We sell garden machines through dealers and need a robotic lawn mower for private gardens. Customers already own our charging dock and its boundary wire, so the mower must work with both.

1. It cuts a strip 28 cm wide. The owner sets the cutting height by remote command, anywhere from 20 to 60 mm.
2. It runs on 36 V and mows for 2.5 h on a charge, at an average draw of 80 W.
3. It climbs a 40% slope, travels at 0.4 m/s or more, and can turn round on a path 1.2 m wide.
4. It is at most 800 mm long, 600 mm wide and 330 mm high, to pass garden gates and benches. One person carries it: 17 kg at most.
5. It docks by itself, nose first. The dock's arm reaches out 140 mm, is 81 mm wide and lies between 95 and 130 mm above the lawn. Each side face has a contact plate, centred 122 mm above the lawn and 90 mm out from the arm's root. The dock gives 42 V and 4 A.
6. It slows before obstacles and turns away when it touches one. Lifting it, or pressing a large stop control on top, brings the blades to rest within 2 s. Feet and fingers are kept from the blades.
7. It lives outdoors all season, in rain and under the hose: IP56.
8. The owner changes blades without tools. A dealer changes the battery with a screwdriver.
9. We expect to sell 20,000 a year.
10. The maker is a plastics moulder with a hand assembly line. It has no paint shop, and no lifting gear on the line.

**Design reasoning**

**What the lawn asks for**

1. **Climbing sets the drive.** I plan for 15.2 kg, or 149 N. On 40% the slope pulls with 149 × 0.371 = 55 N, and grass drag of a tenth of the weight adds about 14 N. On two wheels of 120 mm radius that is 69 × 0.12 / 2 = 4.1 N m each.
2. **Shock loads.** For a drive wheel I take half the weight, three times over: 225 N. For one caster I take half the weight, twice over: 150 N.
3. **Energy.** 80 W for 2.5 h is 200 Wh.

**Turning on a narrow path**

4. **Two driven rear wheels and two free casters.** Driving the wheels against each other turns the mower about the middle of its axle. The nose then sweeps a circle of about 1.0 m. A steered front axle, 320 mm ahead and at 45° lock, would sweep about 1.35 m and miss the 1.2 m path.
5. **The disc sits 125 mm ahead of the axle.** The casters swivel 225 mm further on, 114 mm to each side, and sweep a radius of 78 mm. That leaves 10 mm to the blade guard's brim. With the disc 20 mm further forward they would collide.

**Changing height without losing the dock**

6. **The cutting unit moves, not the chassis.** Raising the chassis on its wheels would shift the docking mouth by 40 mm, while the arm has only 6 to 11 mm to spare above and below.
7. **One disc with three swinging blades.** Two half-width discs would need two motors and two spindle seals, and a stagger to cut the strip between them. Each blade weighs about 2.7 g and pulls 0.0027 × 0.12 × 251² = 20 N on its pin at 2,400 rpm. It folds back when it hits a stone.
8. **Direct blade drive.** A bought 150 W motor gives 0.5 N m, which is 126 W at 2,400 rpm. It stands in a glass-filled nylon cup.
9. **Screw and two rods.** The cup rides on two 8 mm rods in bearings 45 mm long. The moving unit weighs about 2.3 kg, or 23 N, and hangs 90 mm behind the rods. Tilt presses each end of the bearings with 23 × 90 / 45 = 46 N, which at a friction of 0.2 adds 18 N. Lifting thus takes some 41 N, plus the bellows' pull, against the 100 N rated. The M8 screw's lead angle is 3.2°, below the friction angle, so it holds without a brake. At 100 N it needs about 0.083 N m. Through 17:40 gears that is 0.035 N m at the 3 W motor, or 0.85 W.

**Wheels that carry and seal**

10. **In-line gearmotors.** Each wheel has a 30 W brushless motor with a 90:1 planetary gear, rated 4.5 N m against 4.1 needed, with 8 N m peak. At 40 rpm the mower travels at 0.5 m/s.
11. **A separate axle takes the wheel load.** It is 12 mm stainless steel in two 6001 bearings, 30 mm apart. The 225 N shock puts 225 × 68 / 30 = 510 N on the outer bearing. The circlip groove, 11.5 mm across and 34 mm from the load, sees 51 MPa before notch effect. A lip seal and an O-ring close the housing.

**A hood that feels bumps and lifting**

12. **A floating hood over a sealed chassis.** A rigid shell would leave touch to be guessed from motor current. Here four bending springs let the hood move 7.9 mm sideways, and four lift springs let it rise 8 mm. Magnets in the four plungers report lifting, and one under the roof reports the bump and its direction.
13. **Lifting is felt before the wheels leave the lawn.** When the hood is lifted level by 8 mm, the lift springs pull 4 × 17 × 0.68 = 46 N. With the hood's weight, estimated at 35 N, that stays below 149 N; a lift at one end is to be tested. Four wide washers then carry the rest of the chassis, so the springs take no more than that.
14. **Ultrasonic sensors slow it first.** At 0.5 m/s the mower holds 1.9 J, which over 7.9 mm means a mean force of 240 N. At 0.2 m/s it is 39 N. Two sensors look forward and two upward.

**Power and leads**

15. **Twenty 18650 cells, ten in series and two in parallel.** They give 36 × 5.8 = 209 Wh and are full at 42 V, which the dock gives. They sit in a flame-retardant case behind the axle.
16. **Sprung contacts in the docking bay.** Slanting vanes catch the arm from about 10 mm off centre. Each shoe rests 2.5 mm inside the arm's face, so it is pressed outward. A board with two coils, 94 mm above the lawn, reads the boundary wire.
17. **Loops where things move.** The blade motor's leads have slack for 40 mm of travel. The hood hangs on one lead with a sealed plug. A broken core in the stop circuit also stops the motors. A radio, still to be added to the main board, is to take the owner's height command.

**Making it**

- Hood panels: moulded ASA, coloured through, since there is no paint shop. Their walls are mostly 3 mm. The docking mouth's sides lean 3.5°, where mould halves shut on each other.
- Tub, lid, wheels and guard: moulded glass-filled polypropylene.
- Axle housings, cup, height frame and disc: glass-filled nylon. The seats of the wheel bearings, the cup's sleeves and the frame's rod seats are bored or reamed after moulding, to keep them in line.
- Axle, blade hub and lead screw: turned stainless steel. Caster stems: bent stainless rod. Blades: stamped and hardened.
- Bellows and boots: moulded EPDM.
- Bought: motors, bearings, rods, seals, cells, sensors and screws.

**Putting it together**

1. Build the cutting unit, lower it onto its bellows in the tub, and clamp the cuff from below.
2. Screw on the wheel drives, docking bay and casters.
3. Fit the board tray, main board and battery.
4. Lay the sponge cord, which is squeezed by 30%, and close the lid with 14 screws.
5. Fit guard, disc, hand nut and wheels.
6. Build the hood, mostly upside down, plug it in, snap it onto four balls and screw on the four washers.

For a new battery, the dealer removes the washers, hood and lid, then two screws and two plugs.

**Check against the brief**

- Cut 28 cm, 20 to 60 mm: met; the blade corners run at 140 mm radius and the stops lie 20 mm either side of 40. The remote command stays open until the main board has its radio.
- 2.5 h at 80 W: to be tested with new cells, not met with aged ones. The sum gives 2.6 h with new cells, but the dock charges them through a diode, which leaves them a little short of full, and a loss of more than 4% misses the target. Ageing alone will take that, so the pack needs cells of higher capacity in the same size.
- Slope: to be tested. The rated torque covers the need by only 9% at the grass drag that I assume, with the 8 N m peak in reserve. With that drag, grip needs a friction of 69 / (149 × 0.928) = 0.5 even if the drive wheels carried everything; the casters' share is still to be worked out.
- Speed and turning: met, 0.5 m/s and 1.0 m.
- Size and mass: met, 705 × 525 × 291 mm and 15.2 kg.
- Docking and boundary wire: to be tested. Height and reach suit the arm, but the vanes leave it only about 0.4 mm at each side. If the scatter of arm and mouldings adds up to more, the vanes must stand further apart.
- Slowing and turning away: to be tested.
- Blades at rest in 2 s: to be tested. Disc and ring hold about 0.003 kg m², so it takes 0.003 × 251 / 2 = 0.38 N m on average.
- Feet and fingers: not yet met. The guard's fingers hang 6 mm below the blades, so at the lowest cut they clear the ground by only 14 mm. At the highest cut it is 54 mm, and the gaps between them, about 34 mm, let a hand's fingers through. The guard needs narrower gaps, and the reach under the hood must be worked out before release.
- IP56: to be tested.
- Blades without tools: to be tested. The hand nut's core is a lock nut, and its grip must yield to a hand; failing that, a nut with another kind of lock has to replace it.
- Battery with a screwdriver: met, with one hexagon bit for all the screws in the way.
- 20,000 a year: moulds, stampings and turned parts suit it; line time is to be tested.
- No lifting gear: met; the heaviest lift is the finished mower, 15.2 kg against 17 kg for one person.

The main compromise is the edge: blades at 140 mm inside a body 262 mm to each side leave about 122 mm uncut along a wall.

design.py (build123d, millimetres) builds the pieces and their assembly, and ends with product, the parts list, where each made piece names the folder of its shop programs. Its other words: bodies: what moves as one, the first standing still; joins: how the copies of a body hold; joints: a tree, each at 0 in the pose drawn; stops: copies that meet at the end of a range; loops: pins that close a linkage; couples: gears, screws, belts and cables; rolls: how it runs on the floor; springs: their two ends; cables: drawn only; order: each copy with the way it comes from, and how far; show: about six seconds of the product at work; along: threaded on before the wire is fixed; slings: cloth or cord fast to two bodies; yearly: how many are made in a year; spec: the ratings, loads, sizes and flows of such a product; drives: what moves each axis; tools: tool points with their payload. Part 1 of 4:

FILE: design.py
"""Robotic lawn mower, 28 cm cut: a sealed chassis on two drive wheels and two casters, under a sprung hood."""
import math
from functools import cache

from build123d import *

# x is forward and y to the left; the origin is on the lawn under the middle of the drive axle.

UP = (Align.CENTER, Align.CENTER, Align.MIN)
DOWN = (Align.CENTER, Align.CENTER, Align.MAX)
SUB, AND = Mode.SUBTRACT, Mode.INTERSECT
SIDES = (-1, 1)
FLOW = 999  # a corner of a net that is rounded from the middle of one span to the middle of the next


def tan(degrees):
    return math.tan(math.radians(degrees))


def polar(r, degrees):
    return r * math.cos(math.radians(degrees)), r * math.sin(math.radians(degrees))


def both(points):
    """Each point and its twin across the middle plane."""
    return [(p[0], s * p[1], *p[2:]) for p in points for s in SIDES]


def whole(half):
    """An outline from its left half; points on the middle plane stand once."""
    return [*half, *[(p[0], -p[1], *p[2:]) for p in half[::-1] if p[1]]]


def eased(points, reach, closed):
    """A polygon with its corners rounded by their reach, as a chain of quadratic arcs: start, corner, end, corner, end ..."""
    n, chain = len(points), [] if closed else [points[0]]
    for k in range(n) if closed else range(1, n - 1):
        p = points[k]
        a, b = (p + (q - p) * (0.5 if reach[k] == FLOW else min(reach[k] / (q - p).length, 0.45)) for q in (points[k - 1], points[(k + 1) % n]))
        if not chain:
            chain = [a]
        elif not reach[k] == reach[k - 1] == FLOW:
            chain += [(chain[-1] + a) / 2, a]
        chain += [p, b] if reach[k] else []
    if closed and reach[0] == reach[-1] == FLOW:
        return chain
    end = chain[0] if closed else points[-1]
    return chain + [(chain[-1] + end) / 2, end]


def sculpt(rings, round_ring, round_across, inset=0.0):
    """A smooth solid over a net of closed rings, the first and last of them flat; the rings run anticlockwise about the way from first to last.
    round_ring and round_across say how far each corner is rounded. inset moves the skin inward, which gives the room inside a wall."""
    net = [[Vector(p) for p in ring] for ring in rings]
    m, n = len(net), len(net[0])

    def moved(i, j):
        p, faces = net[i][j], []
        for di in [d for d in SIDES if 0 <= i + d < m]:
            faces += [((net[i][(j + dj) % n] - p).cross(net[i + di][j] - p) * (di * dj)).normalized() for dj in SIDES]
        way = sum(faces, Vector())
        if i in (0, m - 1):
            square = (net[i][n // 3] - net[i][0]).cross(net[i][2 * n // 3] - net[i][0]).normalized()
            way -= square * way.dot(square)
        way = way.normalized()
        return p - way * (inset * len(faces) / sum(way.dot(f) for f in faces))

    if inset:
        net = [[moved(i, j) for j in range(n)] for i in range(m)]
    lines = [eased(line, round_across, False) for line in zip(*net)]
    grid = [eased(ring, round_ring, True) for ring in zip(*lines)]
    skin = [Face.make_bezier_surface([row[j:j + 3] for row in grid[i:i + 3]]) for i in range(0, len(grid) - 1, 2) for j in range(0, len(grid[0]) - 1, 2)]
    caps = [Face(Wire([Edge.make_bezier(*ring[j:j + 3]) for j in range(0, len(ring) - 1, 2)])) for ring in (grid[0], grid[-1])]
    return Solid(Shell(skin + caps))


def shifted(points, by):
    """An anticlockwise outline of (x, y, corner radius), moved outward."""
    out = []
    for a, p, b in zip([points[-1], *points], points, [*points[1:], points[0]]):
        u, v = Vector(p[0] - a[0], p[1] - a[1]).normalized(), Vector(b[0] - p[0], b[1] - p[1]).normalized()
        step = Vector(u.Y + v.Y, -u.X - v.X) * (by / (1 + u.dot(v)))
        radius = p[2] if len(p) > 2 else 0
        out.append((p[0] + step.X, p[1] + step.Y, max(radius + math.copysign(1, u.cross(v).Z) * by, 0.3) if radius else 0))
    return out


def outline(points, by=0.0, z=0.0):
    """The closed wire through (x, y, corner radius), moved outward by some millimetres, at a height."""
    turn = sum(a[0] * b[1] - b[0] * a[1] for a, b in zip(points, [*points[1:], points[0]]))
    points = shifted(points if turn > 0 else points[::-1], by)
    corners = []
    for a, p, b in zip([points[-1], *points], points, [*points[1:], points[0]]):
        here = Vector(p[0], p[1], z)
        u, v = (Vector(q[0] - p[0], q[1] - p[1]).normalized() for q in (a, b))
        half = math.radians(u.get_angle(v) / 2)
        back = p[2] / math.tan(half)
        corners.append((here + u * back, here + (u + v).normalized() * (p[2] / math.sin(half) - p[2]), here + v * back) if p[2] else (here, None, here))
    edges = []
    for (start, middle, end), following in zip(corners, [*corners[1:], corners[0]]):
        edges += [Edge.make_three_point_arc(start, middle, end)] if middle is not None else []
        edges += [Edge.make_line(end, following[0])] if (following[0] - end).length > 1e-6 else []
    return Wire(edges)


def prism(points, z0, z1, draft=0.0, by=0.0):
    """An outline drawn from z0 to z1; it narrows toward z1 by the draft, in degrees."""
    if not draft:
        return Solid.extrude(Face(outline(points, by, z0)), (0, 0, z1 - z0))
    return Solid.make_loft([outline(points, by, z0), outline(points, by - abs(z1 - z0) * tan(draft), z1)], ruled=True)


def across(points, y0=-400, y1=400, by=0.0, draft=0.0):
    """A side-view outline of (x, z, corner radius), drawn across from y0 to y1."""
    return prism(points, -y0, -y1, draft, by).transform_shape(Plane.XZ.reverse_transform)


def oblong(x0, x1, y0, y1, r=0):
    return [(x0, y0, r), (x1, y0, r), (x1, y1, r), (x0, y1, r)]


def block(x0, x1, y0, y1, z0, z1, draft=0.0, r=0):
    return prism(oblong(min(x0, x1), max(x0, x1), min(y0, y1), max(y0, y1), r), z0, z1, draft)


def post(x, y, z0, z1, d, draft=0.0):
    """A round post or hole of diameter d at z0, which narrows toward z1 by the draft."""
    seat = Plane((x, y, z0), x_dir=(1, 0, 0), z_dir=(0, 0, z1 - z0))
    return Solid.make_cone(d / 2, d / 2 - abs(z1 - z0) * tan(draft), abs(z1 - z0), seat) if draft else Solid.make_cylinder(d / 2, abs(z1 - z0), seat)


def lathe(points):
    """A half section of (radius, z, corner radius), turned about z."""
    return Solid.revolve(Face(outline(points)).transform_shape(Plane.XZ.reverse_transform), 360, Axis.Z)


def turned(shape, plane):
    """A feature drawn about z, laid onto a plane."""
    return shape.transform_shape(plane.reverse_transform)


def spun(shape, degrees):
    return shape.rotate(Axis.Z, degrees)


def rib(a, b, z0, z1, thick=2.0, draft=0.6):
    """A straight rib from a to b, of that thickness at its root z0."""
    length, angle = math.dist(a, b), math.degrees(math.atan2(b[1] - a[1], b[0] - a[0]))
    return spun(block(0, length, -thick / 2, thick / 2, z0, z1, draft), angle).translate((*a, 0))


def level(shape, z):
    """The edges that lie at a height."""
    return shape.edges().filter_by(lambda e: all(abs((e @ t).Z - z) < 1e-4 for t in (0, 0.5, 1)))


def blunt(solid, z, r):
    """A solid with its edges at that height rounded; cut from a moulding, it leaves round inside corners."""
    return solid.fillet(r, level(solid, z))


def slot(x, y, z0, z1, d, stretch, angle):
    """A hole of diameter d, longer by the stretch in the direction of that angle."""
    with BuildSketch() as plan:
        SlotCenterToCenter(stretch, d, angle)
    return Solid.extrude(plan.face(), (0, 0, z1 - z0)).translate((x, y, z0))


# Thread-forming screws, 4.2 for housings and 2.9 for boards: boss, pilot hole, clearance hole
BOSS, PILOT, CLEAR = 8.6, 3.55, 4.6
BOSS_S, PILOT_S, CLEAR_S = 6.0, 2.45, 3.2
PIN_DRAFT, SHUT_DRAFT = 0.55, 3.5  # of core pins, and of edges at which a mould's halves shut on each other
BOARD_T = 1.6
COVE, ROOT = 1.5, 1  # inside corners of mouldings: between walls, and at the roots of ribs and thin walls


# ================================================================ the hood
WALL = 3.0  # walls
GAP = 0.4  # between two mouldings of the hood
WHEEL_R = 120
SKIRT_LOW, SKIRT_SEAT, STRIP_LOW, STRIP_TOP, REAR_LIGHT_END = 57, 111, 192, 207, -164

# The roof, station by station: x, half width at the foot, then half width and height of side crease, shoulder crease, haunch and flank, and the crown's height
ROOF = [
    (-235, 232, (222, 170), (186, 192), (160, 197), (115, 201), 206),
    (-150, 242, (230, 212), (201, 243), (178, 252), (125, 254), 260),
    (-70, 246, (234, 236), (215, 260), (190, 273), (135, 271), 280),
    (-5, 246, (236, 243), (220, 262), (194, 282), (140, 276), 290),
    (45, 246, (237, 243), (219, 262), (196, 268), (140, 280), 293),
    (115, 246, (238, 239), (209, 260), (186, 265), (132, 278), 288),
    (215, 245, (237, 225), (190, 250), (168, 254), (120, 262), 268),
    (305, 244, (234, 214), (167, 235), (148, 238), (105, 243), 246),
    (385, 242, (228, 197), (137, 222), (120, 224), (85, 227), 229),
    (475, 240, (222, 176), (100, 207), (86, 207.5), (58, 208), 208.5),
]
SHELL_PLAN = whole([(453, 0, 700), (444, 116, 30), (236, 286, 0), (-68, 286, 0), (-180, 170, 50), (-199, 0, 600)])  # at the light strips
KNEE = [(222, 120), (288, 211, 30), (520, 205)]  # the shell's edge along the front light strip
SHELL_RIM = [(-260, 60), (-260, STRIP_TOP), (REAR_LIGHT_END + GAP, STRIP_TOP), (REAR_LIGHT_END + 1, STRIP_LOW + GAP, 3), (80, STRIP_LOW + GAP), (100, 120), *KNEE, (520, 60)]
FASCIA_EDGE = [(226, 92), (300, STRIP_LOW, 45), (520, STRIP_LOW), (520, 40), (226, 40)]
FASCIA_RIM = [(200, 40), (200, SKIRT_SEAT - 3), (392, SKIRT_SEAT - 3, 6), (404, 80, 6), (520, 80), (520, 40)]
ARCH = [(157.5, 40), (126, 260, 143), (-138, 260, 143), (-146, 40)]  # side view, at the face
ARCH_IN, ARCH_OUT, ARCH_BAND, ARCH_DRAFT, ARCH_TAPER = 222, 262.5, 11, 3, 1.7
TAIL_LOW = 75

# The fascia, column by column from the nose back: foot, outer and inner edge of the ledge, waist, top
FASCIA = [
    [(462, 55, 70), (460, 55, 143), (448, 55, 145), (447, 55, 175), (445, 55, 215)],
    [(453, 124, 70), (451, 123, 143), (444, 112, 145), (442, 111, 175), (439, 110, 215)],
    [(424, 162, 70), (422, 161, 143), (405, 153, 145), (401, 150, 175), (395, 148, 215)],
    [(383, 182, 70), (379, 179, 135), (378, 178, 145), (373, 176, 175), (365, 173, 215)],
    [(326, 242, 70), (321, 240, 135), (319, 239, 145), (311, 236, 175), (298, 229, 215)],
    [(150, 242, 70), (150, 240, 135), (150, 239, 145), (150, 236, 175), (150, 229, 215)],
]
# The bumper likewise: lower edge, lower bar's edge, root of the wing, upper bar's lower edge, its top edge, inner edge of the top
BUMPER = [
    [(492, 65, 40), (491, 65, 74), (467, 65, 81), (490, 65, 146), (489, 65, 160), (435, 55, 161)],
    [(478, 146, 40), (477, 145, 74), (456, 132, 85), (476, 143, 144), (475, 142, 160), (428, 108, 161)],
    [(450, 174, 40), (449, 173, 77), (427, 169, 91), (450, 173, 143), (449, 172, 160), (376, 171, 162.5)],
    [(394, 225, 40), (393, 224, 88), (392.5, 223.5, 96), (392, 223, 110), (391, 222, 125), (320, 220, 130)],
    [(352, 256, 40), (351, 255, 88), (350.7, 254.7, 96), (350.4, 254.4, 110), (350, 254, 122), (300, 226, 124)],
    [(265, 260, 40), (265, 259, 88), (265, 258.8, 96), (265, 258.5, 110), (265, 258.2, 124), (260, 226, 125)],
    [(110, 262, 40), (110, 261, 88), (110, 260.8, 96), (110, 260.5, 110), (110, 260.2, 126), (110, 226, 127)],
]
BUMPER_INSIDE = whole([(451, 0, 600), (445, 113, 26), (323, 241, 85), (228, 241, 0), (226, 247, 0), (90, 247, 0)])  # plan of the opening that fascia and shell stand in
TRIM_PLAN = whole([(483, 0, 700), (468, 137, 40), (345, 247, 80), (268, 245, 0)])
TRIM_T = 1.8
MOUTH = whole([(83.5, 65), (86, 115), (93, 154, 2), (143, 131, 8)])  # front view, as (z, y)
DOCK_HALF, DOCK_LOW, DOCK_TOP = 62, 70, 136  # the docking mouth has this half width at half its height
DOCK_FOOT = DOCK_HALF + (DOCK_TOP - DOCK_LOW) / 2 * tan(SHUT_DRAFT)  # its sides lean
TAIL = [  # the rear cover's columns: foot, waist, top
    [(-80, 248, 60), (-80, 246, 130), (-80, 236, 215)],
    [(-136, 238, 60), (-133, 235, 130), (-120, 224, 215)],
    [(-198, 182, 60), (-192, 178, 130), (-175, 166, 215)],
    [(-215, 70, 60), (-207, 70, 130), (-191, 70, 215)],
]
GRIP_HALF, GRIP_TOP = 70, 128  # rear grip

FLANGE_Z = STRIP_LOW - GAP  # top of the flanges of fascia and rear cover
STRIP_T, TAB_HOLE, TAB_SLOT = 2.5, 8.8, 1.5  # the light strips' tabs are threaded on bosses; the far holes are slots, which take up the scatter of shrinkage
FRONT_BOSSES = both([(418, 84), (319, 196)])
REAR_BOSSES, REAR_SEAT, TOWER_D = both([(-174, 96), (-152, 162)]), 214, 13
ARCH_BOSSES, ARCH_SEAT = [(128, 208), (-110, 192)], 222
HEEL_BOSS, HEEL_SEAT = (-136, 208), 140  # the rear cover holds each arch's rear leg
SKIRT_BOSSES = [(172, 251.5), (275, 248), (326, 242)]
BAR_BOSSES, BAR_SEAT = both([(454.5, 28), (451, 84)]), 160
SONAR_Y, SONAR_Z, SONAR_X, SLEEVE_D, SONAR_D = 81, 176, 445.5, 22, 15.5
PORTS, PORT_Z = both([(302, 157)]), 231
LIGHT_LEN, LIGHT_W, LIGHT_PITCH, LIGHT_Z, LIGHT_PADS = 110, 14, 100, FLANGE_Z + 5.5, (-3.5, 40, 1.1)
LIGHTS = [(430, 0, 0), (368, 152, 49.5), (368, -152, -49.5), (-180, 0, 180)]  # x, y and the way that each light board faces
LEG_SLOPE = math.degrees(math.atan2(FASCIA_EDGE[1][1] - FASCIA_EDGE[0][1], FASCIA_EDGE[1][0] - FASCIA_EDGE[0][0]))
LEG_LIGHT, LEG_Y, LEG_PADS = 77, 212, (-46, -12, 22)  # a board behind each leg of the strip: how far up the fascia's edge, how far out, and its pads along it
BADGE_X, BADGE_D, BADGE_DEEP, NOSE_MARK = 346, 107, 0.6, (399, 418, 1.4)  # the badge's seat, and the groove ahead of it: from, to, width
FACETS, FACET_LOW, FACET_STEP = ((23, 13.5), (14.5, 9)), 193.5, 0.4  # two nested V's in the middle of the light strip: half widths at the top and at the foot
# Four catches hang from the hood through forks of the tub: their washers carry the mower when it is lifted, and their buffers end a bump.
REAR_CATCHES, FRONT_CATCHES = both([(-126, 180)]), both([(306, 184)])
CATCH_LOW, CATCH_TOP, CATCH_D, CATCH_RIB, BUFFER, CATCH_WASHER = 155.5, 189.5, 10, 177, (9, 15, 20), (5.3, 40, 1.5)
MOUNTS, SOCKET_TOP, SOCKET_PITCH = both([(-100, 112), (215, 100)]), 245, 34  # hood mounts
CONSOLE_X, CONSOLE_Z, CONSOLE_L, CONSOLE_W, CONSOLE_H = -122, 222, 104, 140, 30
CONSOLE_BOSSES = both([(37, 57), (-37, 57)])
BUMP_MAGNET, BUMP_MAGNET_Z = (122, 0), 249  # right over a sensor of three axes, which tells how far and which way the hood shifts
LANES, LOOM_RIBS = (78, 82, 86), ((-40, 258), (30, 260), (88, 260), (170, 254), (262, 236))  # the y of the hood's leads, and x and lower edge of the ribs that grip them


@cache
def roof(inset=0.0):
    rings = []
    for x, foot, side, shoulder, haunch, flank, crown in ROOF:
        cheek = ((side[0] + shoulder[0]) / 2 + 1, (side[1] + shoulder[1]) / 2 + 1)
        half = [(foot + 1, 90), ((foot + side[0]) / 2 + 3, (90 + side[1]) / 2), side, cheek, shoulder, haunch, flank, (flank[0] * 0.4, crown)]
        rings.append([(x, y, z) for y, z in half] + [(x, -y, z) for y, z in half[::-1]])
    corners = [0, FLOW, 6, FLOW, 5, FLOW, FLOW, FLOW]
    return sculpt(rings, corners + corners[::-1], [0] + [FLOW] * (len(ROOF) - 2) + [0], inset)


def rings_of(columns):
    return [whole(list(ring)) for ring in zip(*columns)]


@cache
def fascia_form(inset=0.0):
    corners = [FLOW, 20, 12, 12, 42, 0]
    return sculpt(rings_of(FASCIA), corners + corners[::-1], [0, 2, 2, FLOW, 0], inset)


@cache
def bumper_form(inset=0.0):
    columns = [[*c, (c[-1][0] - 1, c[-1][1] - 1, 200)] for c in BUMPER]
    corners = [FLOW, 26, 12, FLOW, FLOW, 30, 0]
    return sculpt(rings_of(columns), corners + corners[::-1], [0, 7, 2, 4, 5, 0, 0], inset)


@cache
def tail_form(inset=0.0):
    corners = [0, 16, 34, FLOW]
    return sculpt(rings_of(TAIL), corners + corners[::-1], [0, FLOW, 0], inset)


def shell_plan(inset=0.0):
    return prism(SHELL_PLAN, 80, 310, 3, (STRIP_TOP - 80) * tan(3) - inset)


def arch_form(side, by=0.0, start=ARCH_IN, end=280):
    """The wheel arch's outside, which narrows toward its face."""
    return across(ARCH, side * start, side * end, by + (ARCH_OUT - start) * tan(ARCH_DRAFT), ARCH_DRAFT)


def console_pit(by=0.0):
    plan = oblong(CONSOLE_X - CONSOLE_L / 2 - 1, CONSOLE_X + CONSOLE_L / 2 + 1, -CONSOLE_W / 2 - 6, CONSOLE_W / 2 + 6, 15)
    return blunt(prism(plan, CONSOLE_Z - by, 310, -7, by), CONSOLE_Z - by, COVE + by)


def under_roof(x, y):
    """Height of the shell's inside over a point."""
    return max(p.Z for p, _ in roof(WALL).find_intersection_points(Axis((x, y, 0), (0, 0, 1))))


SOCKET_SCREWS = [(x + s * SOCKET_PITCH / 2, y) for x, y in MOUNTS for s in SIDES]
CONSOLE_SCREWS = [(CONSOLE_X + x, y) for x, y in CONSOLE_BOSSES]
LEAD_HOLE, GROMMET_D, KEY_STEMS = (14, 57), 14, both([(-27, 22)])  # from the console's middle
CONSOLE_LEAD = (CONSOLE_X + LEAD_HOLE[0], LEAD_HOLE[1])
PIT_DRAINS = [(CONSOLE_X + x, y) for x, y in KEY_STEMS + both([(-25, CONSOLE_W / 2 + 3), (25, CONSOLE_W / 2 + 3)])]


def shell_ribs():
    wells = [block(-98, 112, s * 201, s * 202.4, 204, 300, -0.55) for s in SIDES]
    slots = [[block(x - 3, x + 3, s * y - 0.95, s * y + 0.95, z - 1, z + 5, 0.55) for y in LANES for s in SIDES] for x, z in LOOM_RIBS]
    cross = [block(x - 0.7, x + 0.7, -201.5, 201.5, z, 300, -0.55) - cuts for (x, z), cuts in zip(LOOM_RIBS[:3], slots)]
    combs = [block(x - 0.7, x + 0.7, s * (LANES[0] - 3), s * (LANES[-1] + 3), z, 300, -0.55) - cuts for (x, z), cuts in zip(LOOM_RIBS[3:], slots[3:]) for s in SIDES]
    return wells + cross + combs + [block(-40, 175, y - 0.7, y + 0.7, 264, 300, -0.55) for y in (-70, 70)]


def make_top_shell():
    bosses = [(*b, FLANGE_Z) for b in FRONT_BOSSES] + [(*b, REAR_SEAT) for b in REAR_BOSSES] + [(*b, ARCH_SEAT) for b in both(ARCH_BOSSES)] + [(*b, SOCKET_TOP) for b in SOCKET_SCREWS]
    with BuildPart() as room:
        add(roof(WALL))
        add(shell_plan(WALL), mode=AND)
        fillet(room.edges(Select.NEW).filter_by(lambda e: (e @ 0.5).Z > STRIP_TOP), COVE)
        add(console_pit(WALL), mode=SUB)
        fillet(room.edges(Select.NEW), ROOT)
        add([*[post(x, y, z, 300, BOSS - 0.8, -0.55) for x, y, z in bosses], *shell_ribs(), *[post(*p, PORT_Z - 13, 300, SLEEVE_D + 3.4, -0.55) for p in PORTS],
             post(*BUMP_MAGNET, BUMP_MAGNET_Z, 300, 15.6, -0.55), *[post(*q, FLANGE_Z - 1, 300, BOSS + 2, -0.55) for q in FRONT_BOSSES]], mode=SUB)
    with BuildPart() as p:
        add(roof())
        add(shell_plan(), mode=AND)
        add([room.part, console_pit()], mode=SUB)
        # the rim, which leaves a shoulder on each front boss over the light strip's tab
        add([across(SHELL_RIM).cut(*[post(*q, FLANGE_Z, 300, BOSS - 0.8, -0.55) for q in FRONT_BOSSES]), *[arch_form(s, GAP, ARCH_IN - GAP) for s in SIDES]], mode=SUB)
        add([post(x, y, z - 1, min(under_roof(x, y) - 0.5, z + 38), PILOT, PIN_DRAFT) for x, y, z in bosses], mode=SUB)
        # the badge's seat, and the groove that marks the middle
        start, end, wide = NOSE_MARK
        add((post(BADGE_X, 0, 200, 270, BADGE_D - 1, -1) + block(start - 2, end, -wide / 2, wide / 2, 215, 240, -1)) - roof().translate((0, 0, -BADGE_DEEP)), mode=SUB)
        # upward sensor ports, the bump magnet's seat, and the holes and drains in the floor under the console
        add([post(*q, PORT_Z - 1, PORT_Z - 14, SLEEVE_D, -0.55) for q in PORTS] + [post(*q, PORT_Z - 2, 260, SONAR_D + 2.5, -1) for q in PORTS], mode=SUB)
        add([post(*BUMP_MAGNET, BUMP_MAGNET_Z - 1, BUMP_MAGNET_Z + 4, 12.2), post(*BUMP_MAGNET, BUMP_MAGNET_Z + 2, under_roof(*BUMP_MAGNET) - 1, 10.8, 0.55)], mode=SUB)
        add([post(*q, CONSOLE_Z - 5, CONSOLE_Z + 1, CLEAR) for q in CONSOLE_SCREWS] + [post(*CONSOLE_LEAD, CONSOLE_Z - 5, CONSOLE_Z + 1, GROMMET_D)] + [post(*q, CONSOLE_Z - 5, CONSOLE_Z + 1, 4) for q in PIT_DRAINS], mode=SUB)
    return p.part


def light_screws(lights):
    return [(x + polar(s * LIGHT_PITCH / 2, a + 90)[0], y + polar(s * LIGHT_PITCH / 2, a + 90)[1]) for x, y, a in lights for s in SIDES]


FASCIA_OPENING = whole([(412, 0, 300), (402, 84, 20), (298, 180, 8), (298, LEG_Y - 8, 3), (180, LEG_Y - 8, 0)])


def catch_boss(x, y, *ribs):
    """It hangs from a flange, and ribs lead from it toward these points in the wall."""
    return [post(x, y, CATCH_TOP, CATCH_LOW, CATCH_D, 0.55), *[rib((x, y), (u, math.copysign(v, y)), CATCH_TOP, CATCH_RIB, 1.9) for u, v in ribs]]


def leg_point(along, over):
    """x and z of a point so far up the slanting edge of the fascia, and so far over it."""
    return [a + b + c for a, b, c in zip(FASCIA_EDGE[0], polar(along, LEG_SLOPE), polar(over, LEG_SLOPE + 90))]


def leg_pads(side):
    """Upright pads with slanting tops, on which a leg's light board is bonded."""
    seat = LIGHT_Z - STRIP_LOW
    slab = across([leg_point(0, -2), leg_point(140, -2), leg_point(140, seat), leg_point(0, seat)])
    return [slab & block(x - 1.3, x + 1.3, side * (LEG_Y - 6), side * (LEG_Y + 6), z - 14, z + 4, 0.6) for x, z in (leg_point(LEG_LIGHT + d, seat) for d in LEG_PADS)]


def make_fascia():
    flange = block(200, 520, -300, 300, 100, 300) - prism(FASCIA_OPENING, 90, 310, 0.8, 1.4) - across(FASCIA_EDGE, by=-GAP - WALL)
    with BuildPart() as room:
        add(fascia_form(WALL))
        add([flange, *[block(447, 470, s * (DOCK_FOOT - 0.2), s * (DOCK_FOOT + 1.2), 60, 144, -0.55) for s in SIDES]], mode=SUB)
        add([part for x, y in FRONT_CATCHES for part in catch_boss(x, y, (x + 80, abs(y) - 16), (x, abs(y) + 60))], mode=SUB)
    with BuildPart() as p:
        add(fascia_form())
        add(across(FASCIA_EDGE, by=-GAP), mode=AND)
        # feet under the skirt's bosses, and a pad for the gate behind the lower bar
        add([block(x - 7, x + 7, s * (y + 5), s * 225, SKIRT_SEAT - 4, SKIRT_SEAT, r=1) for x, y in SKIRT_BOSSES[1:] for s in SIDES] + [block(455, 461.3, DOCK_FOOT + 0.5, DOCK_FOOT + 4.5, 79, 82.5)])
        add([room.part, across(FASCIA_RIM), block(430, 480, -DOCK_FOOT, DOCK_FOOT, DOCK_LOW, DOCK_TOP, SHUT_DRAFT)], mode=SUB)
        add([post(*q, BAR_SEAT, 142.5, BOSS - 0.8, -0.55) & bumper_form(WALL) for q in BAR_BOSSES] + [post(*q, LIGHT_Z, FLANGE_Z - 1, BOSS_S, -0.55) for q in light_screws(LIGHTS[:3])])
        add([pad for s in SIDES for pad in leg_pads(s)])
        add([post(*q, BAR_SEAT + 1, 143, PILOT, PIN_DRAFT) for q in BAR_BOSSES] + [post(*q, LIGHT_Z + 1, FLANGE_Z - 4, PILOT_S) for q in light_screws(LIGHTS[:3])], mode=SUB)
        add([post(*q, CATCH_LOW - 1, CATCH_TOP - 5, PILOT, PIN_DRAFT) for q in FRONT_CATCHES], mode=SUB)
        add([post(*q, FLANGE_Z - 4, FLANGE_Z + 1, CLEAR) for q in FRONT_BOSSES] + [post(*q, SKIRT_SEAT - 4, SKIRT_SEAT + 1, CLEAR) for q in both(SKIRT_BOSSES[1:])], mode=SUB)
        add([turned(post(0, 0, -15, 10, SLEEVE_D), Plane((SONAR_X, s * SONAR_Y, SONAR_Z), z_dir=(1, 0, 0))) for s in SIDES], mode=SUB)
    return p.part


STRIP_BAND = [(217, 120), *[(x - 1, z - GAP, *r) for x, z, *r in KNEE[1:]], (520, 100), (217, 100)]


def strip_tabs(bosses, ways, half, low):
    """Tabs from a strip's top edge to the bosses."""
    return [spun(block(-half, 40, -half, half, low, 220, r=half - 1), math.copysign(a, y)).translate((x, y, 0)) for (x, y), a in zip(bosses, ways)]


def make_light_strip():
    with BuildPart() as room:
        add(fascia_form(STRIP_T))
        add([tab - across(STRIP_BAND, by=-STRIP_T) for tab in strip_tabs(FRONT_BOSSES, (5, 5, 47, 47), 7.5, FLANGE_Z + 1)], mode=SUB)
    with BuildPart() as p:
        add(fascia_form())
        add(across(STRIP_BAND), mode=AND)
        add([room.part, across(FASCIA_EDGE, by=-GAP), block(200, 300, -300, 300, 80, 120)], mode=SUB)
        add([post(*q, FLANGE_Z + 1, 220, TAB_HOLE) for q in FRONT_BOSSES[:2]] + [slot(*q, FLANGE_Z + 1, 220, TAB_HOLE, TAB_SLOT, 90) for q in FRONT_BOSSES[2:]], mode=SUB)
        for k, (top, foot) in enumerate(FACETS, 1):
            low = FACET_LOW + 1.5 * (k - 1)
            facet = turned(prism([(-foot, low), (foot, low), (top + 2, STRIP_TOP + 1), (-top - 2, STRIP_TOP + 1)], 440, 460), Plane.YZ)
            add(facet - fascia_form().translate((-k * FACET_STEP, 0, 0)), mode=SUB)
    return p.part


def mouth(by=0.0, start=415):
    return turned(prism([(p[1], p[0], *p[2:]) for p in MOUTH], start, 520, by=by), Plane.YZ)


def make_bumper():
    with BuildPart() as room:
        add(bumper_form(WALL))
        add([post(*q, SKIRT_SEAT, 135, BOSS - 0.8, -0.55) for q in both(SKIRT_BOSSES)], mode=SUB)
    with BuildPart() as p:
        add(bumper_form())
        add([block(100, 600, -300, 300, 30, SKIRT_LOW), block(100, 140, -300, 300, 30, 300), prism(BUMPER_INSIDE, 30, 300), *[arch_form(s, GAP) for s in SIDES]], mode=SUB)
        add([room.part, mouth()], mode=SUB)
        add([post(*q, SKIRT_SEAT - 1, SKIRT_SEAT + 11, PILOT, PIN_DRAFT) for q in both(SKIRT_BOSSES)], mode=SUB)
        add([lathe([(0, 150), (CLEAR / 2, 150), (CLEAR / 2, 158), (4.3, 160), (4.3, 165), (0, 165)]).translate((*q, 0)) for q in BAR_BOSSES], mode=SUB)
    return p.part


def make_bumper_trim():
    with BuildPart() as p:
        add(prism(TRIM_PLAN, 100, 180))
        add([prism(BUMPER_INSIDE, 90, 190, by=-0.2)], mode=SUB)
        add(bumper_form().translate((0, 0, TRIM_T + 0.1)), mode=AND)
        add(bumper_form().translate((0, 0, 0.1)), mode=SUB)
    return p.part


def arch_face(inset=0.0):
    """All that lies inside the left arch's face, which tapers toward the tail."""
    return block(-400, 400, -200, -inset, 0, 400).rotate(Axis.Z, ARCH_TAPER).translate((150, ARCH_OUT, 0))


def shelf(x0, x1, root, tip, y, top):
    """A drafted shelf along y."""
    return across(oblong(x0, x1, top - 3, top), root, tip, abs(y - root) * tan(0.55) - 0.03, 0.55)


def make_left_arch():
    with BuildPart() as p:
        add(arch_form(1))
        add(arch_face(), mode=AND)
        fillet(max(p.faces().filter_by(GeomType.PLANE), key=lambda f: f.center().Y * (f.normal_at().Y > 0.9)).edges().filter_by(lambda e: e.center().Z > 50), 3)
        # webs and shelves for the shell's bosses, and a shelf for the skirt's
        add([across([(108, 200), (140, ARCH_SEAT - 3), (140, ARCH_SEAT), (92, ARCH_SEAT)], ARCH_IN, ARCH_IN + 3), across([(-106, 208), (-117, ARCH_SEAT - 3), (-117, ARCH_SEAT), (-92, ARCH_SEAT)], ARCH_IN, ARCH_IN + 3)])
        add([shelf(118, 140, ARCH_IN + 1, 200, ARCH_BOSSES[0][1], ARCH_SEAT), shelf(-116.5, -101, ARCH_IN + 1, 184, ARCH_BOSSES[1][1], ARCH_SEAT), shelf(146, 181, ARCH_IN, 255.5, SKIRT_BOSSES[0][1], SKIRT_SEAT)])
        add([arch_form(1, -WALL, ARCH_IN - 1) & arch_face(WALL), across(ARCH, 230, 280, -ARCH_BAND), across(oblong(0, 200, 0, SKIRT_LOW + 1), 200, 300, draft=-1), across(oblong(-200, 10, -5, TAIL_LOW - 1), 200, 300, draft=-1)], mode=SUB)
        add([block(x - CLEAR / 2, x + CLEAR / 2, y + CLEAR / 2, y - 20, ARCH_SEAT - 4, ARCH_SEAT + 1, r=2.2) for x, y in ARCH_BOSSES], mode=SUB)
        x, y = HEEL_BOSS
        add((shelf(x - 6.3, x + 6, ARCH_OUT, y - 6, y, HEEL_SEAT) & arch_face(WALL / 2)) - block(x - CLEAR / 2, x + CLEAR / 2, y + CLEAR / 2, y - 20, HEEL_SEAT - 4, HEEL_SEAT + 1, r=2.2))
        x, y = SKIRT_BOSSES[0]
        add(block(x - CLEAR / 2, x + CLEAR / 2, y - CLEAR / 2, y + 20, SKIRT_SEAT - 4, SKIRT_SEAT + 1, r=2.2), mode=SUB)
    return p.part


def make_right_arch():
    with BuildPart() as p:
        add(mirror(make_left_arch(), Plane.XZ, mode=Mode.PRIVATE))
    return p.part


TAIL_OPENING = whole([(-60, 215, 0), (-118, 205, 6), (-140, 154, 6), (-164, 100, 20)])


def grip_notch(by=0.0, start=-230):
    return turned(prism([(y, z, *r) for z, y, *r in whole([(50, GRIP_HALF + 14), (GRIP_TOP, GRIP_HALF, 16)])], start, -190, by=by), Plane.YZ)


def tail_arch(by=0.0):
    return across(ARCH, by=(ARCH_OUT - ARCH_IN) * tan(ARCH_DRAFT) + GAP + by)


def make_rear_cover():
    catches = [block(x - 30, x + 7, y - 7, y + 7, CATCH_LOW - 1, 201, r=6.9) for x, y in REAR_CATCHES]  # the flange reaches in over them
    with BuildPart() as room:
        add(tail_form(WALL))
        add([block(-300, 0, -300, 300, FLANGE_Z - WALL, 300), *[part for x, y in REAR_CATCHES for part in catch_boss(x, y, (x - 80, abs(y)), (x - 46, abs(y) + 36))]], mode=SUB)
    with BuildPart() as p:
        add(tail_form())
        add(block(-213, -204, -GRIP_HALF + 12, GRIP_HALF - 12, GRIP_TOP, GRIP_TOP + 4, r=4))  # the grip's lip
        add([room.part, block(-300, 0, -300, 300, FLANGE_Z, 300), block(-300, 0, -300, 300, 0, TAIL_LOW), grip_notch()], mode=SUB)
        add([tail_arch() - catches, prism(TAIL_OPENING, FLANGE_Z - WALL - 1, 200) - catches], mode=SUB)
        add([post(*q, FLANGE_Z - 1, HEEL_SEAT, BOSS + 0.4, 0.55) for q in both([HEEL_BOSS])] + [rib((x, y), (x - 17, y * 1.03), FLANGE_Z - 1, HEEL_SEAT + 4, 2.2) & tail_form(WALL / 2) for x, y in both([HEEL_BOSS])])
        for places, seat in ((both([HEEL_BOSS]), HEEL_SEAT), (REAR_CATCHES, CATCH_LOW)):  # a pilot from below, cored out from above
            add([part for q in places for part in (post(*q, seat - 1, seat + 18, PILOT, PIN_DRAFT), post(*q, FLANGE_Z + 1, seat + 20.5, 4.8, 0.55))], mode=SUB)
        add([post(*q, LIGHT_Z, FLANGE_Z - 1, BOSS_S, -0.55) for q in light_screws(LIGHTS[3:])] + [post(*q, FLANGE_Z - 1, REAR_SEAT, TOWER_D, 0.6) for q in REAR_BOSSES])
        add([part for q in REAR_BOSSES for part in (post(*q, REAR_SEAT - WALL, FLANGE_Z - 4, 8.8, -0.6), post(*q, REAR_SEAT - 4, REAR_SEAT + 1, CLEAR))] + [post(*q, LIGHT_Z + 1, FLANGE_Z - 4, PILOT_S) for q in light_screws(LIGHTS[3:])], mode=SUB)
    return p.part


def make_rear_light():
    with BuildPart() as room:
        add(tail_form(STRIP_T))
        add(strip_tabs(REAR_BOSSES[:2], (174, 174), 9, STRIP_TOP - GAP - STRIP_T), mode=SUB)
    with BuildPart() as p:
        add(tail_form())
        add(block(-300, REAR_LIGHT_END, -200, 200, FLANGE_Z, STRIP_TOP - GAP, SHUT_DRAFT), mode=AND)
        fillet(p.faces().sort_by(Axis.X)[-1].edges().filter_by(lambda e: abs((e @ 0).Z - (e @ 1).Z) > 1), 0.5)  # its tips
        add([room.part, post(*REAR_BOSSES[0], FLANGE_Z + 1, 220, TOWER_D - 0.1), slot(*REAR_BOSSES[1], FLANGE_Z + 1, 220, TOWER_D - 0.1, TAB_SLOT, 90)], mode=SUB)
    return p.part


COVER_LEN, COVER_H, COVER_WALL = 90, 4.5, 1.2


def make_light_cover():
    """Bonded onto a light board with silicone, which also fills the notches round the leads."""
    plan = oblong(-LIGHT_W / 2, LIGHT_W / 2, -COVER_LEN / 2, COVER_LEN / 2, 2)
    with BuildPart() as p:
        add(prism(plan, 0, COVER_H, 1))
        fillet(p.faces().sort_by(Axis.Z)[-1].edges(), 1)
        add([prism(plan, -1, COVER_H - COVER_WALL, 1, -COVER_WALL), *[block(-LIGHT_W, LIGHT_PADS[0], s * LIGHT_PADS[1] - 1.1, s * LIGHT_PADS[1] + 1.1, -1, 2.2, 1) for s in SIDES]], mode=SUB)
    return p.part


# ================================================================ chassis
TUB_WALL, TUB_LOW, TUB_TOP, TUB_DRAFT = 3.5, 80, 170, 1.5
TUB_FLOOR = TUB_LOW + TUB_WALL
TUB_PLAN = whole([(290, 60, 40), (262, 150, 35), (-145, 150, 35)])  # under the rim
DECK_LOW, DECK_TOP = 163.5, 167
DECK_PLAN = whole([(396, 70, 10), (388, 140, 22), (330, 154, 30), (240, 154, 0)])
CORD_D, GROOVE_W, GROOVE_DEEP, RIM_W, FLANK_RIBS = 4, 5, 2.8, 7.5, (-105, -84, 90, 125, 195, 225)  # the sponge cord is squeezed by 30%
LID_SCREWS = both([(-156.5, 45), (-142.5, 147.3), (-62, 161.5), (62, 161.5), (160, 161.5), (263.5, 152), (301.5, 40)])
LID_TOP, DOME_TOP = 196, 246
DOME_PLAN = oblong(60, 272, -64, 64, 30)
DISC_X = 125
TURRET_R, TURRET_HOLE, TURRET_TOP, BEAD_SEAT = 76, 57, 130.6, 3  # the bellows' bead is squeezed from 4 to 3
FRAME_Z = TURRET_TOP + BEAD_SEAT
FRAME_SCREWS = [polar(68, a) for a in (55, 95, 135, 180, 225, 265, 305)]  # in front, the frame's ribs bridge the gap
CASTER_X, CASTER_Y = 350, 114
CASTER_SCREWS = [polar(22, a) for a in (0, 120, 240)]
BAY_SCREWS = both([(340, 36), (378, 36)])
AXLE_SEAT, AXLE_BORE = 162, 65
AXLE_SCREWS = [polar(46, a) for a in (45, 135, 225, 315)]
TRAY_Z, TRAY_T = 157, 2.5
TRAY_POSTS, PACK_POSTS, PACK_SEAT = both([(-46, 104), (34, 104)]), both([(-120, 112)]), 156
COIL_X, COIL_Z, COIL_HOLES = 252, 94, [(0, -62), (0, 0), (0, 62)]
PACK_X, CELL_PITCH, CELLS_IN_SERIES = -109, 19.6, 10
PACK_L, PACK_W = 2 * CELL_PITCH + 3, CELLS_IN_SERIES * CELL_PITCH + 3
GATE_POCKET, GATE_DEEP = 12, 0.8  # in the tub's floor, for the vestige of the battery case's gate
CASE_WALL, CHANNEL = 2, 7  # the leads run in a channel in front of the cells
CASE_ROOM = (-PACK_L / 2 - 0.3, PACK_L / 2 + 0.3 + CHANNEL, -PACK_W / 2 - 0.3, PACK_W / 2 + 0.3)
WELL_FLOOR, WELL_D, CAP_PITCH, CAP_RING = 168, 22.4, 40, (26, 1.5)  # the cap's O-ring: bore and cord
PLUNGER_TOP, COIL_TOP, BALL_Z = 200, 226, 236
HOOD_LIFT, HOOD_BUMP = DECK_LOW - CATCH_LOW, 20
HOOD_SHIFT = (BALL_Z - (PLUNGER_TOP + COIL_TOP) / 2) * math.sin(math.radians(HOOD_BUMP))
FORK, TINE, FORK_REACH, FORK_TOP = BUFFER[1] / 2 + HOOD_SHIFT, 8.5, 12, 174  # half the slot, a tine's width, and how far it reaches past the catch
HOOD_PORT, CHARGE_GLAND, VENT = (-10, -8), (116, 112), (10, -84)
SADDLES, GRIP_SLOT = [(168, 128), (232, 128)], 3.7  # they grip the charging lead, which is 4 across
LID_RIB_X, LIFT_LANE, DECK_RIB_X = 150, 92, 389
HALL_L, HALL_W, HALL_HOLE, HALL_PEG, PEG_D = 38, 14, 20, 9, 3  # the distances of its screw and its peg from the sensor
LIFT_HALL_Z, BUMP_HALL_Z = 164, 236
LIFT_SEATS = [(x, y, LIFT_HALL_Z, (90 if x > 0 else -135) * math.copysign(1, y)) for x, y in MOUNTS]  # the sensor's place, and the way from the screw to it
BUMP_SEAT = (*BUMP_MAGNET, BUMP_HALL_Z, 0)


def drive_plane(side):
    """A wheel drive's frame: z runs outward along the axle from the middle plane, x points up."""
    return Plane((0, 0, WHEEL_R), x_dir=(0, 0, 1), z_dir=(0, side, 0))


def lead_slot(x, y, mouth, floor, wide):
    """A slot across a rib at x, into which a lead is pressed."""
    return block(x - 4, x + 4, y - wide / 2, y + wide / 2, mouth, floor, 0.55)


def tub_room():
    return blunt(prism(TUB_PLAN, TUB_TOP + 1, TUB_FLOOR, TUB_DRAFT, -TUB_WALL + (TUB_TOP + 1 - DECK_LOW) * tan(TUB_DRAFT)), TUB_FLOOR, COVE)


def caster_screws():
    return [(CASTER_X + x, s * CASTER_Y + y) for s in SIDES for x, y in CASTER_SCREWS]


def fork(x, y):
    """A slotted plate beside the rim, open outward, with a collar for the buffer to meet."""
    s, half, tip = math.copysign(1, y), FORK + TINE, abs(y) + FORK_REACH
    root = [(x + half, s * 135), (x - half + 16, s * 120), (x - half, s * 138, 10)] if x < 0 else [(x + half, s * 140), (x - half, s * 140)]
    plate = prism([*root, (x - half, s * tip, 5), (x + half, s * tip, 5)], DECK_LOW, DECK_TOP, 1)
    collar = block(x - FORK - 2.6, x + FORK + 2.6, y - s * (FORK + 2.6), s * (tip + 20), DECK_TOP - 1, FORK_TOP, 0.6, r=12.6) & block(x - half, x + half, s * 140, s * (tip - 1), DECK_LOW, FORK_TOP + 1, 0.6)
    return plate + collar - block(x - FORK, x + FORK, y - s * FORK, s * (tip + 20), DECK_LOW, FORK_TOP + 1, -0.55, r=10)


def make_tub():
    posts = [(*q, TRAY_Z) for q in TRAY_POSTS] + [(*q, PACK_SEAT) for q in PACK_POSTS]
    turret_screws = [(DISC_X + x, y) for x, y in FRAME_SCREWS]
    coil_screws = [(COIL_X + x, y) for x, y in COIL_HOLES]
    with BuildPart() as p:
        add(prism(TUB_PLAN, DECK_LOW, TUB_LOW, TUB_DRAFT))
        fillet(p.faces().sort_by(Axis.Z)[0].edges(), 2.5)
        # rim with its screw bosses, the front deck, and the forks for the hood's catches
        add([Solid.make_loft([outline(TUB_PLAN, 0, DECK_LOW), outline(TUB_PLAN, RIM_W, DECK_LOW + 0.5)], True), prism(TUB_PLAN, DECK_LOW + 0.5, TUB_TOP, 1, RIM_W)])
        fillet(level(p.part, DECK_LOW), COVE)
        add([prism(DECK_PLAN, DECK_LOW, DECK_TOP, 1), *[fork(*q) for q in REAR_CATCHES + FRONT_CATCHES]])
        add([post(*q, TUB_TOP, TUB_TOP - 16, BOSS + 0.4, 0.6) for q in LID_SCREWS])
        add([rib((x - 13 * (abs(y) < 100) * math.copysign(1, x), y - 13 * (abs(y) > 160) * math.copysign(1, y)), (x, y), DECK_LOW + 1, TUB_TOP - 15, 2.4) for x, y in LID_SCREWS if abs(y) > 160 or x < -150])
        add([post(*q, DECK_TOP - 1, 178, BOSS, 0.6) for q in caster_screws() + BAY_SCREWS])
        add([rib(a, b, DECK_TOP - 1, 179, 2.4) for s in SIDES for a, b in (((309, s * 20), (392, s * 20)), ((306, s * 72), (390, s * 72)), ((286, s * 143), (348, s * 143)))] + [rib((DECK_RIB_X, -73), (DECK_RIB_X, 73), DECK_TOP - 1, 178.5, 2.4) - lead_slot(DECK_RIB_X, 0, 180, 172.5, GRIP_SLOT)])
        # ribs down the flanks, and gussets under the deck
        add([rib((x, s * 146), (x, s * 156.5), DECK_LOW + 1, TUB_LOW + 5, 3) for x in FLANK_RIBS for s in SIDES])
        add([across([(280, DECK_TOP - 1), (280, 112), (292, 112), (303, 150), (end, 153), (end + 0.3, DECK_TOP - 1)], y - 3, y + 3) & rib((276, y), (400, y), DECK_TOP - 1, 110, 2.8) for end, y in both([(318, 22), (388, 66)])])
        # a collar and four bosses for each axle housing
        add([turned(part, drive_plane(s)) for s in SIDES for part in (post(0, 0, AXLE_SEAT, 145, 73, -0.6), *[post(*q, AXLE_SEAT, 145, BOSS, -0.6) for q in AXLE_SCREWS])])
        add(tub_room(), mode=SUB)
        # the cutting unit's turret, the posts for tray and battery, the battery's fence, floor ribs
        add(blunt(post(DISC_X, 0, TUB_FLOOR - 1, TURRET_TOP, 2 * TURRET_R + 9, 1.5), TURRET_TOP, COVE + TUB_WALL))
        fillet(level(p.part, TUB_FLOOR).filter_by(lambda e: e.is_closed), COVE)
        add([post(*q, TUB_FLOOR - 1, COIL_Z, BOSS_S + 0.3, 0.6) for q in coil_screws])
        add([lathe([(0, TUB_FLOOR - 1), (8.5, TUB_FLOOR - 1), (6.5, 141), (BOSS / 2, 143), (BOSS / 2 - 0.2, z), (0, z)]).translate((x, y, 0)) for x, y, z in posts])
        add(post(PACK_X, 0, TUB_FLOOR - GATE_DEEP, TUB_FLOOR + 1, GATE_POCKET, -45), mode=SUB)
        out = CASE_WALL + 1.6
        x0, x1, y1 = PACK_X + CASE_ROOM[0] - out, PACK_X + CASE_ROOM[1] + out, CASE_ROOM[3] + out
        add([rib(a, b, TUB_FLOOR - 1, 100, 2.2) for a, b in (((x0, -y1 + 8), (x0, y1 - 8)), ((x1, -y1 + 8), (x1, y1 - 8)), ((PACK_X, y1), (x1 - 8, y1)), ((PACK_X, -y1), (x1 - 8, -y1)))])
        add([rib((x, s * 68), (x, s * 146), TUB_FLOOR - 1, 94, 2.4) for x in (DISC_X - 44, DISC_X + 44) for s in SIDES] + [rib((-42, -146), (-42, 146), TUB_FLOOR - 1, 92, 2.4), rib((224, -146), (224, 146), TUB_FLOOR - 1, 92, 2.4)])
        add([blunt(post(DISC_X, 0, TUB_LOW - 1, TURRET_TOP - TUB_WALL, 2 * TURRET_R + 2, 1.5), TURRET_TOP - TUB_WALL, COVE), post(DISC_X, 0, TURRET_TOP - 5, TURRET_TOP + 1, 2 * TURRET_HOLE, 1), *[post(x, y, TUB_LOW - 1, 139, 11.2, 1.9) for x, y, _ in posts]], mode=SUB)
        add([post(*q, FRAME_Z, TURRET_TOP - 13, BOSS, 0.6) for q in turret_screws])
        # seal groove and holes
        add(prism(TUB_PLAN, TUB_TOP + 1, TUB_TOP - GROOVE_DEEP, by=GROOVE_W) - prism(TUB_PLAN, TUB_TOP + 2, TUB_TOP - 4), mode=SUB)
        add([post(*q, TUB_TOP + 1, TUB_TOP - 14, PILOT, PIN_DRAFT) for q in LID_SCREWS] + [post(*q, FRAME_Z + 1, FRAME_Z - 12.5, PILOT, PIN_DRAFT) for q in turret_screws]
            + [post(x, y, z + 1, z - 14.5, PILOT, PIN_DRAFT) for x, y, z in posts] + [post(*q, COIL_Z + 1, TUB_FLOOR, PILOT_S, PIN_DRAFT) for q in coil_screws]
            + [post(*q, DECK_LOW - 1, 176.5, PILOT, PIN_DRAFT) for q in caster_screws() + BAY_SCREWS] + [post(CASTER_X, s * CASTER_Y, DECK_LOW - 1, DECK_TOP + 1, 22, 0.6) for s in SIDES], mode=SUB)
        add([turned(part, drive_plane(s)) for s in SIDES for part in (post(0, 0, AXLE_SEAT + 1, 143, AXLE_BORE, 0.6), *[post(*q, AXLE_SEAT + 1, 148.6, PILOT, PIN_DRAFT) for q in AXLE_SCREWS])], mode=SUB)
    return p.part

def make_lid():
    caps = [(x + s * CAP_PITCH / 2, y) for x, y in MOUNTS for s in SIDES]
    halls, pegs = ([(x - polar(back, a)[0], y - polar(back, a)[1], z) for x, y, z, a in (*LIFT_SEATS, BUMP_SEAT)] for back in (HALL_HOLE, HALL_PEG))
    bore, cord = CAP_RING
    inner = LID_TOP - TUB_WALL
    with BuildPart() as room:
        add(prism(TUB_PLAN, TUB_TOP - 1, inner, 4, -TUB_WALL + 0.3))
        fillet(room.faces().sort_by(Axis.Z)[-1].edges(), 2)
        add(prism(DOME_PLAN, inner - 1, DOME_TOP - TUB_WALL, 4, -TUB_WALL + 0.3))
        fillet(room.faces().sort_by(Axis.Z)[-1].edges(), 4.5)
        add([rib((-50, -148), (-50, 148), inner + 1, inner - 8, 2.2), *[rib((LID_RIB_X, s * 62), (LID_RIB_X, s * 148), inner + 1, inner - 8, 2.2) - lead_slot(LID_RIB_X, s * LIFT_LANE, inner - 9, inner - 3, 2.3) for s in SIDES]], mode=SUB)
    with BuildPart() as p:
        add(prism(TUB_PLAN, TUB_TOP + 1, LID_TOP, 4))
        fillet(p.faces().sort_by(Axis.Z)[-1].edges(), 5)
        add(prism(DOME_PLAN, LID_TOP - 1, DOME_TOP, 4))
        fillet(p.faces().sort_by(Axis.Z)[-1].edges(), 8)
        add([prism(TUB_PLAN, TUB_TOP, TUB_TOP + TUB_WALL, 1, RIM_W), *[post(*q, TUB_TOP, TUB_TOP + TUB_WALL, 12, 1) for q in LID_SCREWS]])
        add([block(x - 1.3, x + 1.3, y - 4.4, y + 4.4, LID_TOP - 1, LID_TOP + 7.5, 0.6) - lead_slot(x, y, LID_TOP + 8, LID_TOP + 1.5, GRIP_SLOT) for x, y in SADDLES])
        add(room.part, mode=SUB)
        # wells for the hood's plungers, bosses for their caps and for the Hall boards
        add([post(*q, WELL_FLOOR - 2.5, inner + 1, WELL_D + 5, -0.6) for q in MOUNTS] + [post(*q, LID_TOP - 14, inner + 1, BOSS_S + 0.4, -0.6) for q in caps]
            + [post(x, y, z, DOME_TOP - 2 if z == BUMP_HALL_Z else inner + 1, BOSS_S, -0.6) for x, y, z in halls])
        # beside each such boss a shouldered peg, which keeps the board from turning
        add([post(x, y, z, DOME_TOP - 2 if z == BUMP_HALL_Z else WELL_FLOOR - 1, PEG_D + 1.6, -0.6) + post(x, y, z + 1, z - BOARD_T - 0.5, PEG_D) for x, y, z in pegs])
        add([ring(bore - 0.4, bore + 2 * cord + 0.6, 3).translate((*q, LID_TOP - 0.77 * cord)) for q in MOUNTS], mode=SUB)
        add([post(*q, WELL_FLOOR, LID_TOP + 1, WELL_D, -0.55) for q in MOUNTS] + [post(*q, LID_TOP + 1, LID_TOP - 12, PILOT_S, PIN_DRAFT) for q in caps], mode=SUB)
        add([post(x, y, z - 1, min(z + 24, DOME_TOP - 1.5), PILOT_S, PIN_DRAFT) for x, y, z in halls] + [post(*q, TUB_TOP - 1, TUB_TOP + 5, CLEAR) for q in LID_SCREWS], mode=SUB)
        add([post(*q, inner - 1, LID_TOP + 1, d + 0.3, 0.6) for q, d in ((HOOD_PORT, 16), (CHARGE_GLAND, 12), (VENT, 12))], mode=SUB)
    return p.part


def make_lid_seal():
    path = outline(TUB_PLAN, GROOVE_W / 2, TUB_TOP - GROOVE_DEEP / 2)
    with BuildPart() as p:
        with BuildSketch(Plane(path @ 0, z_dir=path % 0)):
            Circle(CORD_D / 2)
        sweep(path=path)
    return p.part


# ---------------------------------------------------------------- docking bay, between the pillars of the nose
BAY_HALF, BAY_BACK, BAY_FRONT, BAY_LOW, BAY_ROOF = 52, 322, 435.5, 82, DECK_LOW - 3
BAY_MOUTH = [*[(BAY_FRONT - (z - BAY_LOW) * tan(SHUT_DRAFT), z) for z in (30, 190)], (500, 190), (500, 30)]
BAY_EDGE = [(295, 60), (300, 102), (392, 102, 5), (404, BAY_LOW, 5), (500, BAY_LOW), (500, 60)]
CONTACT_AT, CONTACT_T, CONTACT_W, CONTACT_R, CONTACT_FOOT, BAY_LEAD_X = (402, 38.5), 0.46, 14, 1.0, 6, 414
CONTACT_LEGS, CONTACT_BENDS = (15, 12, 21, 10, 10.5, 5), (90, 29, -29, -50, 50)  # straight lengths from the foot on, and the bends between them
SHOE, WING_W, WING_ROOT, WING_L, WING_BEND = 3, 8, 8, 7, 30  # which leg is the shoe; a wing at each side of it leads the dock's tower on, along x
GUIDE_HALF, VANES = 40.5, (419, 364)  # the vanes centre the tower, which is 81 wide, before it meets the shoes
CONTACT_EARS, EAR_L, CONTACT_FREE, LIP_LOW = 21, 4.5, 5, 103  # the ears at its tip rest behind two lips, which hold it 5 degrees short of where it would spring to


def contact_path(point=Vector(-CONTACT_FOOT, -CONTACT_T / 2), way=0, legs=CONTACT_LEGS, bends=CONTACT_BENDS):
    """The middle line of a charging contact, from its foot to its tip; or that of a wing."""
    edges = []
    for length, bend in zip(legs, (*bends, 0)):
        edges.append(Edge.make_line(point, point + Vector(polar(length, way))))
        if bend:
            start, r = edges[-1] @ 1, math.copysign(CONTACT_R + CONTACT_T / 2, bend)
            point = start + Vector(polar(r, way - 90)) - Vector(polar(r, way - 90 - bend))
            edges.append(Edge.make_tangent_arc(start, polar(1, way), point))
        way -= bend
    return edges


def make_dock_bay():
    with BuildPart() as p:
        add(blunt(prism(oblong(BAY_BACK, BAY_FRONT + 20, -BAY_HALF - 3, BAY_HALF + 3, 12), BAY_LOW - 1, DECK_LOW, 1), DECK_LOW, COVE + 1))
        add([post(x, y, DECK_LOW - 1, DECK_LOW + 9, BOSS_S + 0.3, 0.6) for x, y in both([CONTACT_AT])])
        add(blunt(prism(oblong(BAY_BACK + 3, BAY_FRONT + 30, -BAY_HALF, BAY_HALF, 9), BAY_LOW - 2, BAY_ROOF, 1), BAY_ROOF, COVE), mode=SUB)
        # slanting vanes that guide the dock's tower, and beside each contact the ribs that carry its lips
        x, lip = CONTACT_AT[0], CONTACT_AT[1] + (contact_path()[-1] @ 1).X - CONTACT_T / 2
        add([rib((at, s * (GUIDE_HALF + 1)), (at + 13, s * (BAY_HALF - 0.3)), BAY_ROOF + 1, LIP_LOW + 2, 2.6, 0.55) for at in VANES for s in SIDES])
        hook = [(7.9, lip - 1.5), (12.7, lip - 1.5), (12.7, BAY_HALF + 0.6), (11.2, BAY_HALF + 0.6), (11.2, lip + 0.05), (7.9, lip + 0.05)]
        add([prism([(x + a * u, s * v) for u, v in hook], LIP_LOW, BAY_ROOF + 1, -0.55) for a in SIDES for s in SIDES])
        add([across(BAY_MOUTH), across(BAY_EDGE)], mode=SUB)
        add([post(*q, BAY_ROOF - 1, DECK_LOW + 1, CLEAR) for q in BAY_SCREWS] + [post(*q, BAY_ROOF - 1, DECK_LOW + 7.5, PILOT_S, PIN_DRAFT) for q in both([CONTACT_AT])] + [post(BAY_LEAD_X, 0, BAY_ROOF - 1, DECK_LOW + 1, 12)], mode=SUB)
    return p.part


def make_charging_contact():
    """The foot lies under z = 0 with its hole on the axis; the spring leg hangs down on the +x side, until the dock's tower presses it aside."""
    tip, shoe = contact_path()[-1] @ 1, contact_path()[2 * SHOE] @ 0.5
    with BuildPart() as p:
        with BuildSketch(Plane.XZ):
            trace(contact_path(), line_width=CONTACT_T)
        extrude(amount=CONTACT_W / 2, both=True)
        for s in SIDES:
            with BuildSketch(Plane.XY.offset(shoe.Y)):
                trace(contact_path(Vector(shoe.X, 0), 90 * s, (WING_ROOT, WING_L), (WING_BEND * s,)), line_width=CONTACT_T)
            extrude(amount=WING_W / 2, both=True)
        add(block(tip.X - CONTACT_T / 2, tip.X + CONTACT_T / 2, -CONTACT_EARS / 2, CONTACT_EARS / 2, tip.Y, tip.Y + EAR_L))
        Cylinder(CLEAR_S / 2, 4, mode=SUB)
    return p.part


# ---------------------------------------------------------------- battery, a closed pack that lifts out: 10 cells in series, 2 in parallel, 36 V and 5.8 Ah
CELL_D, CELL_L, CELL_BUTTON, PAD_T, LINK_T, LINK_W = 18.4, 65, 1.2, 1.5, 0.3, 8
CUSHION_SEAT = 2.75  # the cushions are squeezed from 4
CELL_LOW = TUB_FLOOR + CASE_WALL + CUSHION_SEAT + PAD_T
CELL_TOP = CELL_LOW + CELL_L
CASE_TOP, COVER_T = CELL_TOP + PAD_T + CUSHION_SEAT, 2.5
CAP_Z, CAP_TOP, CAP_HALF, BMS_Z = CASE_TOP + COVER_T, 190.5, 66, CASE_TOP + COVER_T + 6
CASE_SCREWS, CASE_WINDOW = both([(CASE_ROOM[0] - 5, 74), (CASE_ROOM[1] + 5, 74)]), (19, CASE_ROOM[1], -30, 30)  # the window passes the plugs
CAP_SLOTS, CAP_GRIP = ((-24, 186.5), (28, 181.5)), 2  # y and top, and the width at the top, of the tapered slots that grip the power leads and the data lead
CELL_ROWS = [(k - (CELLS_IN_SERIES - 1) / 2) * CELL_PITCH for k in range(CELLS_IN_SERIES)]
LINK_ROWS, TAB_END, TAB_W, TAB_HOLE_X = [y + CELL_PITCH / 2 for y in CELL_ROWS[:-1]], 27, 5, 24.5  # each link's tab reaches into the channel, where its lead is soldered
MAIN_X, MAIN_L, MAIN_W, BOARD_Z = -18, 104, 190, TRAY_Z + TRAY_T + 6
MAIN_HOLES = [(x, y) for x in (-46, 46) for y in (-89, 0, 89)]
MAIN_PLUGS = dict(battery=(-45, -24, 90), pack=(-46, 28, 90), right=(-45, -61, 90), left=(-45, 61, 90), hood=(-2, 66, 0), blade=(44, -41, 90), blade_halls=(46, -22, 90), height=(45, 14, 90),
                  turns=(46, 26, 90), bump=(46, 38, 90), charge=(44, 68, 90), wire=(46, -76, 90), lift0=(-46, -79, 90), lift1=(-46, 79, 90), lift2=(46, -63, 90), lift3=(46, 50, 90))
BMS_L, BMS_W, BMS_HOLES = 40, 120, [(0, -49), (0, 49)]
BMS_PLUGS = dict(cells=(-12, -45, 180), power=(11, -45, 0), taps=(-15.5, 8, 90), data=(15, 44, 90), heat=(15, 22, 90))
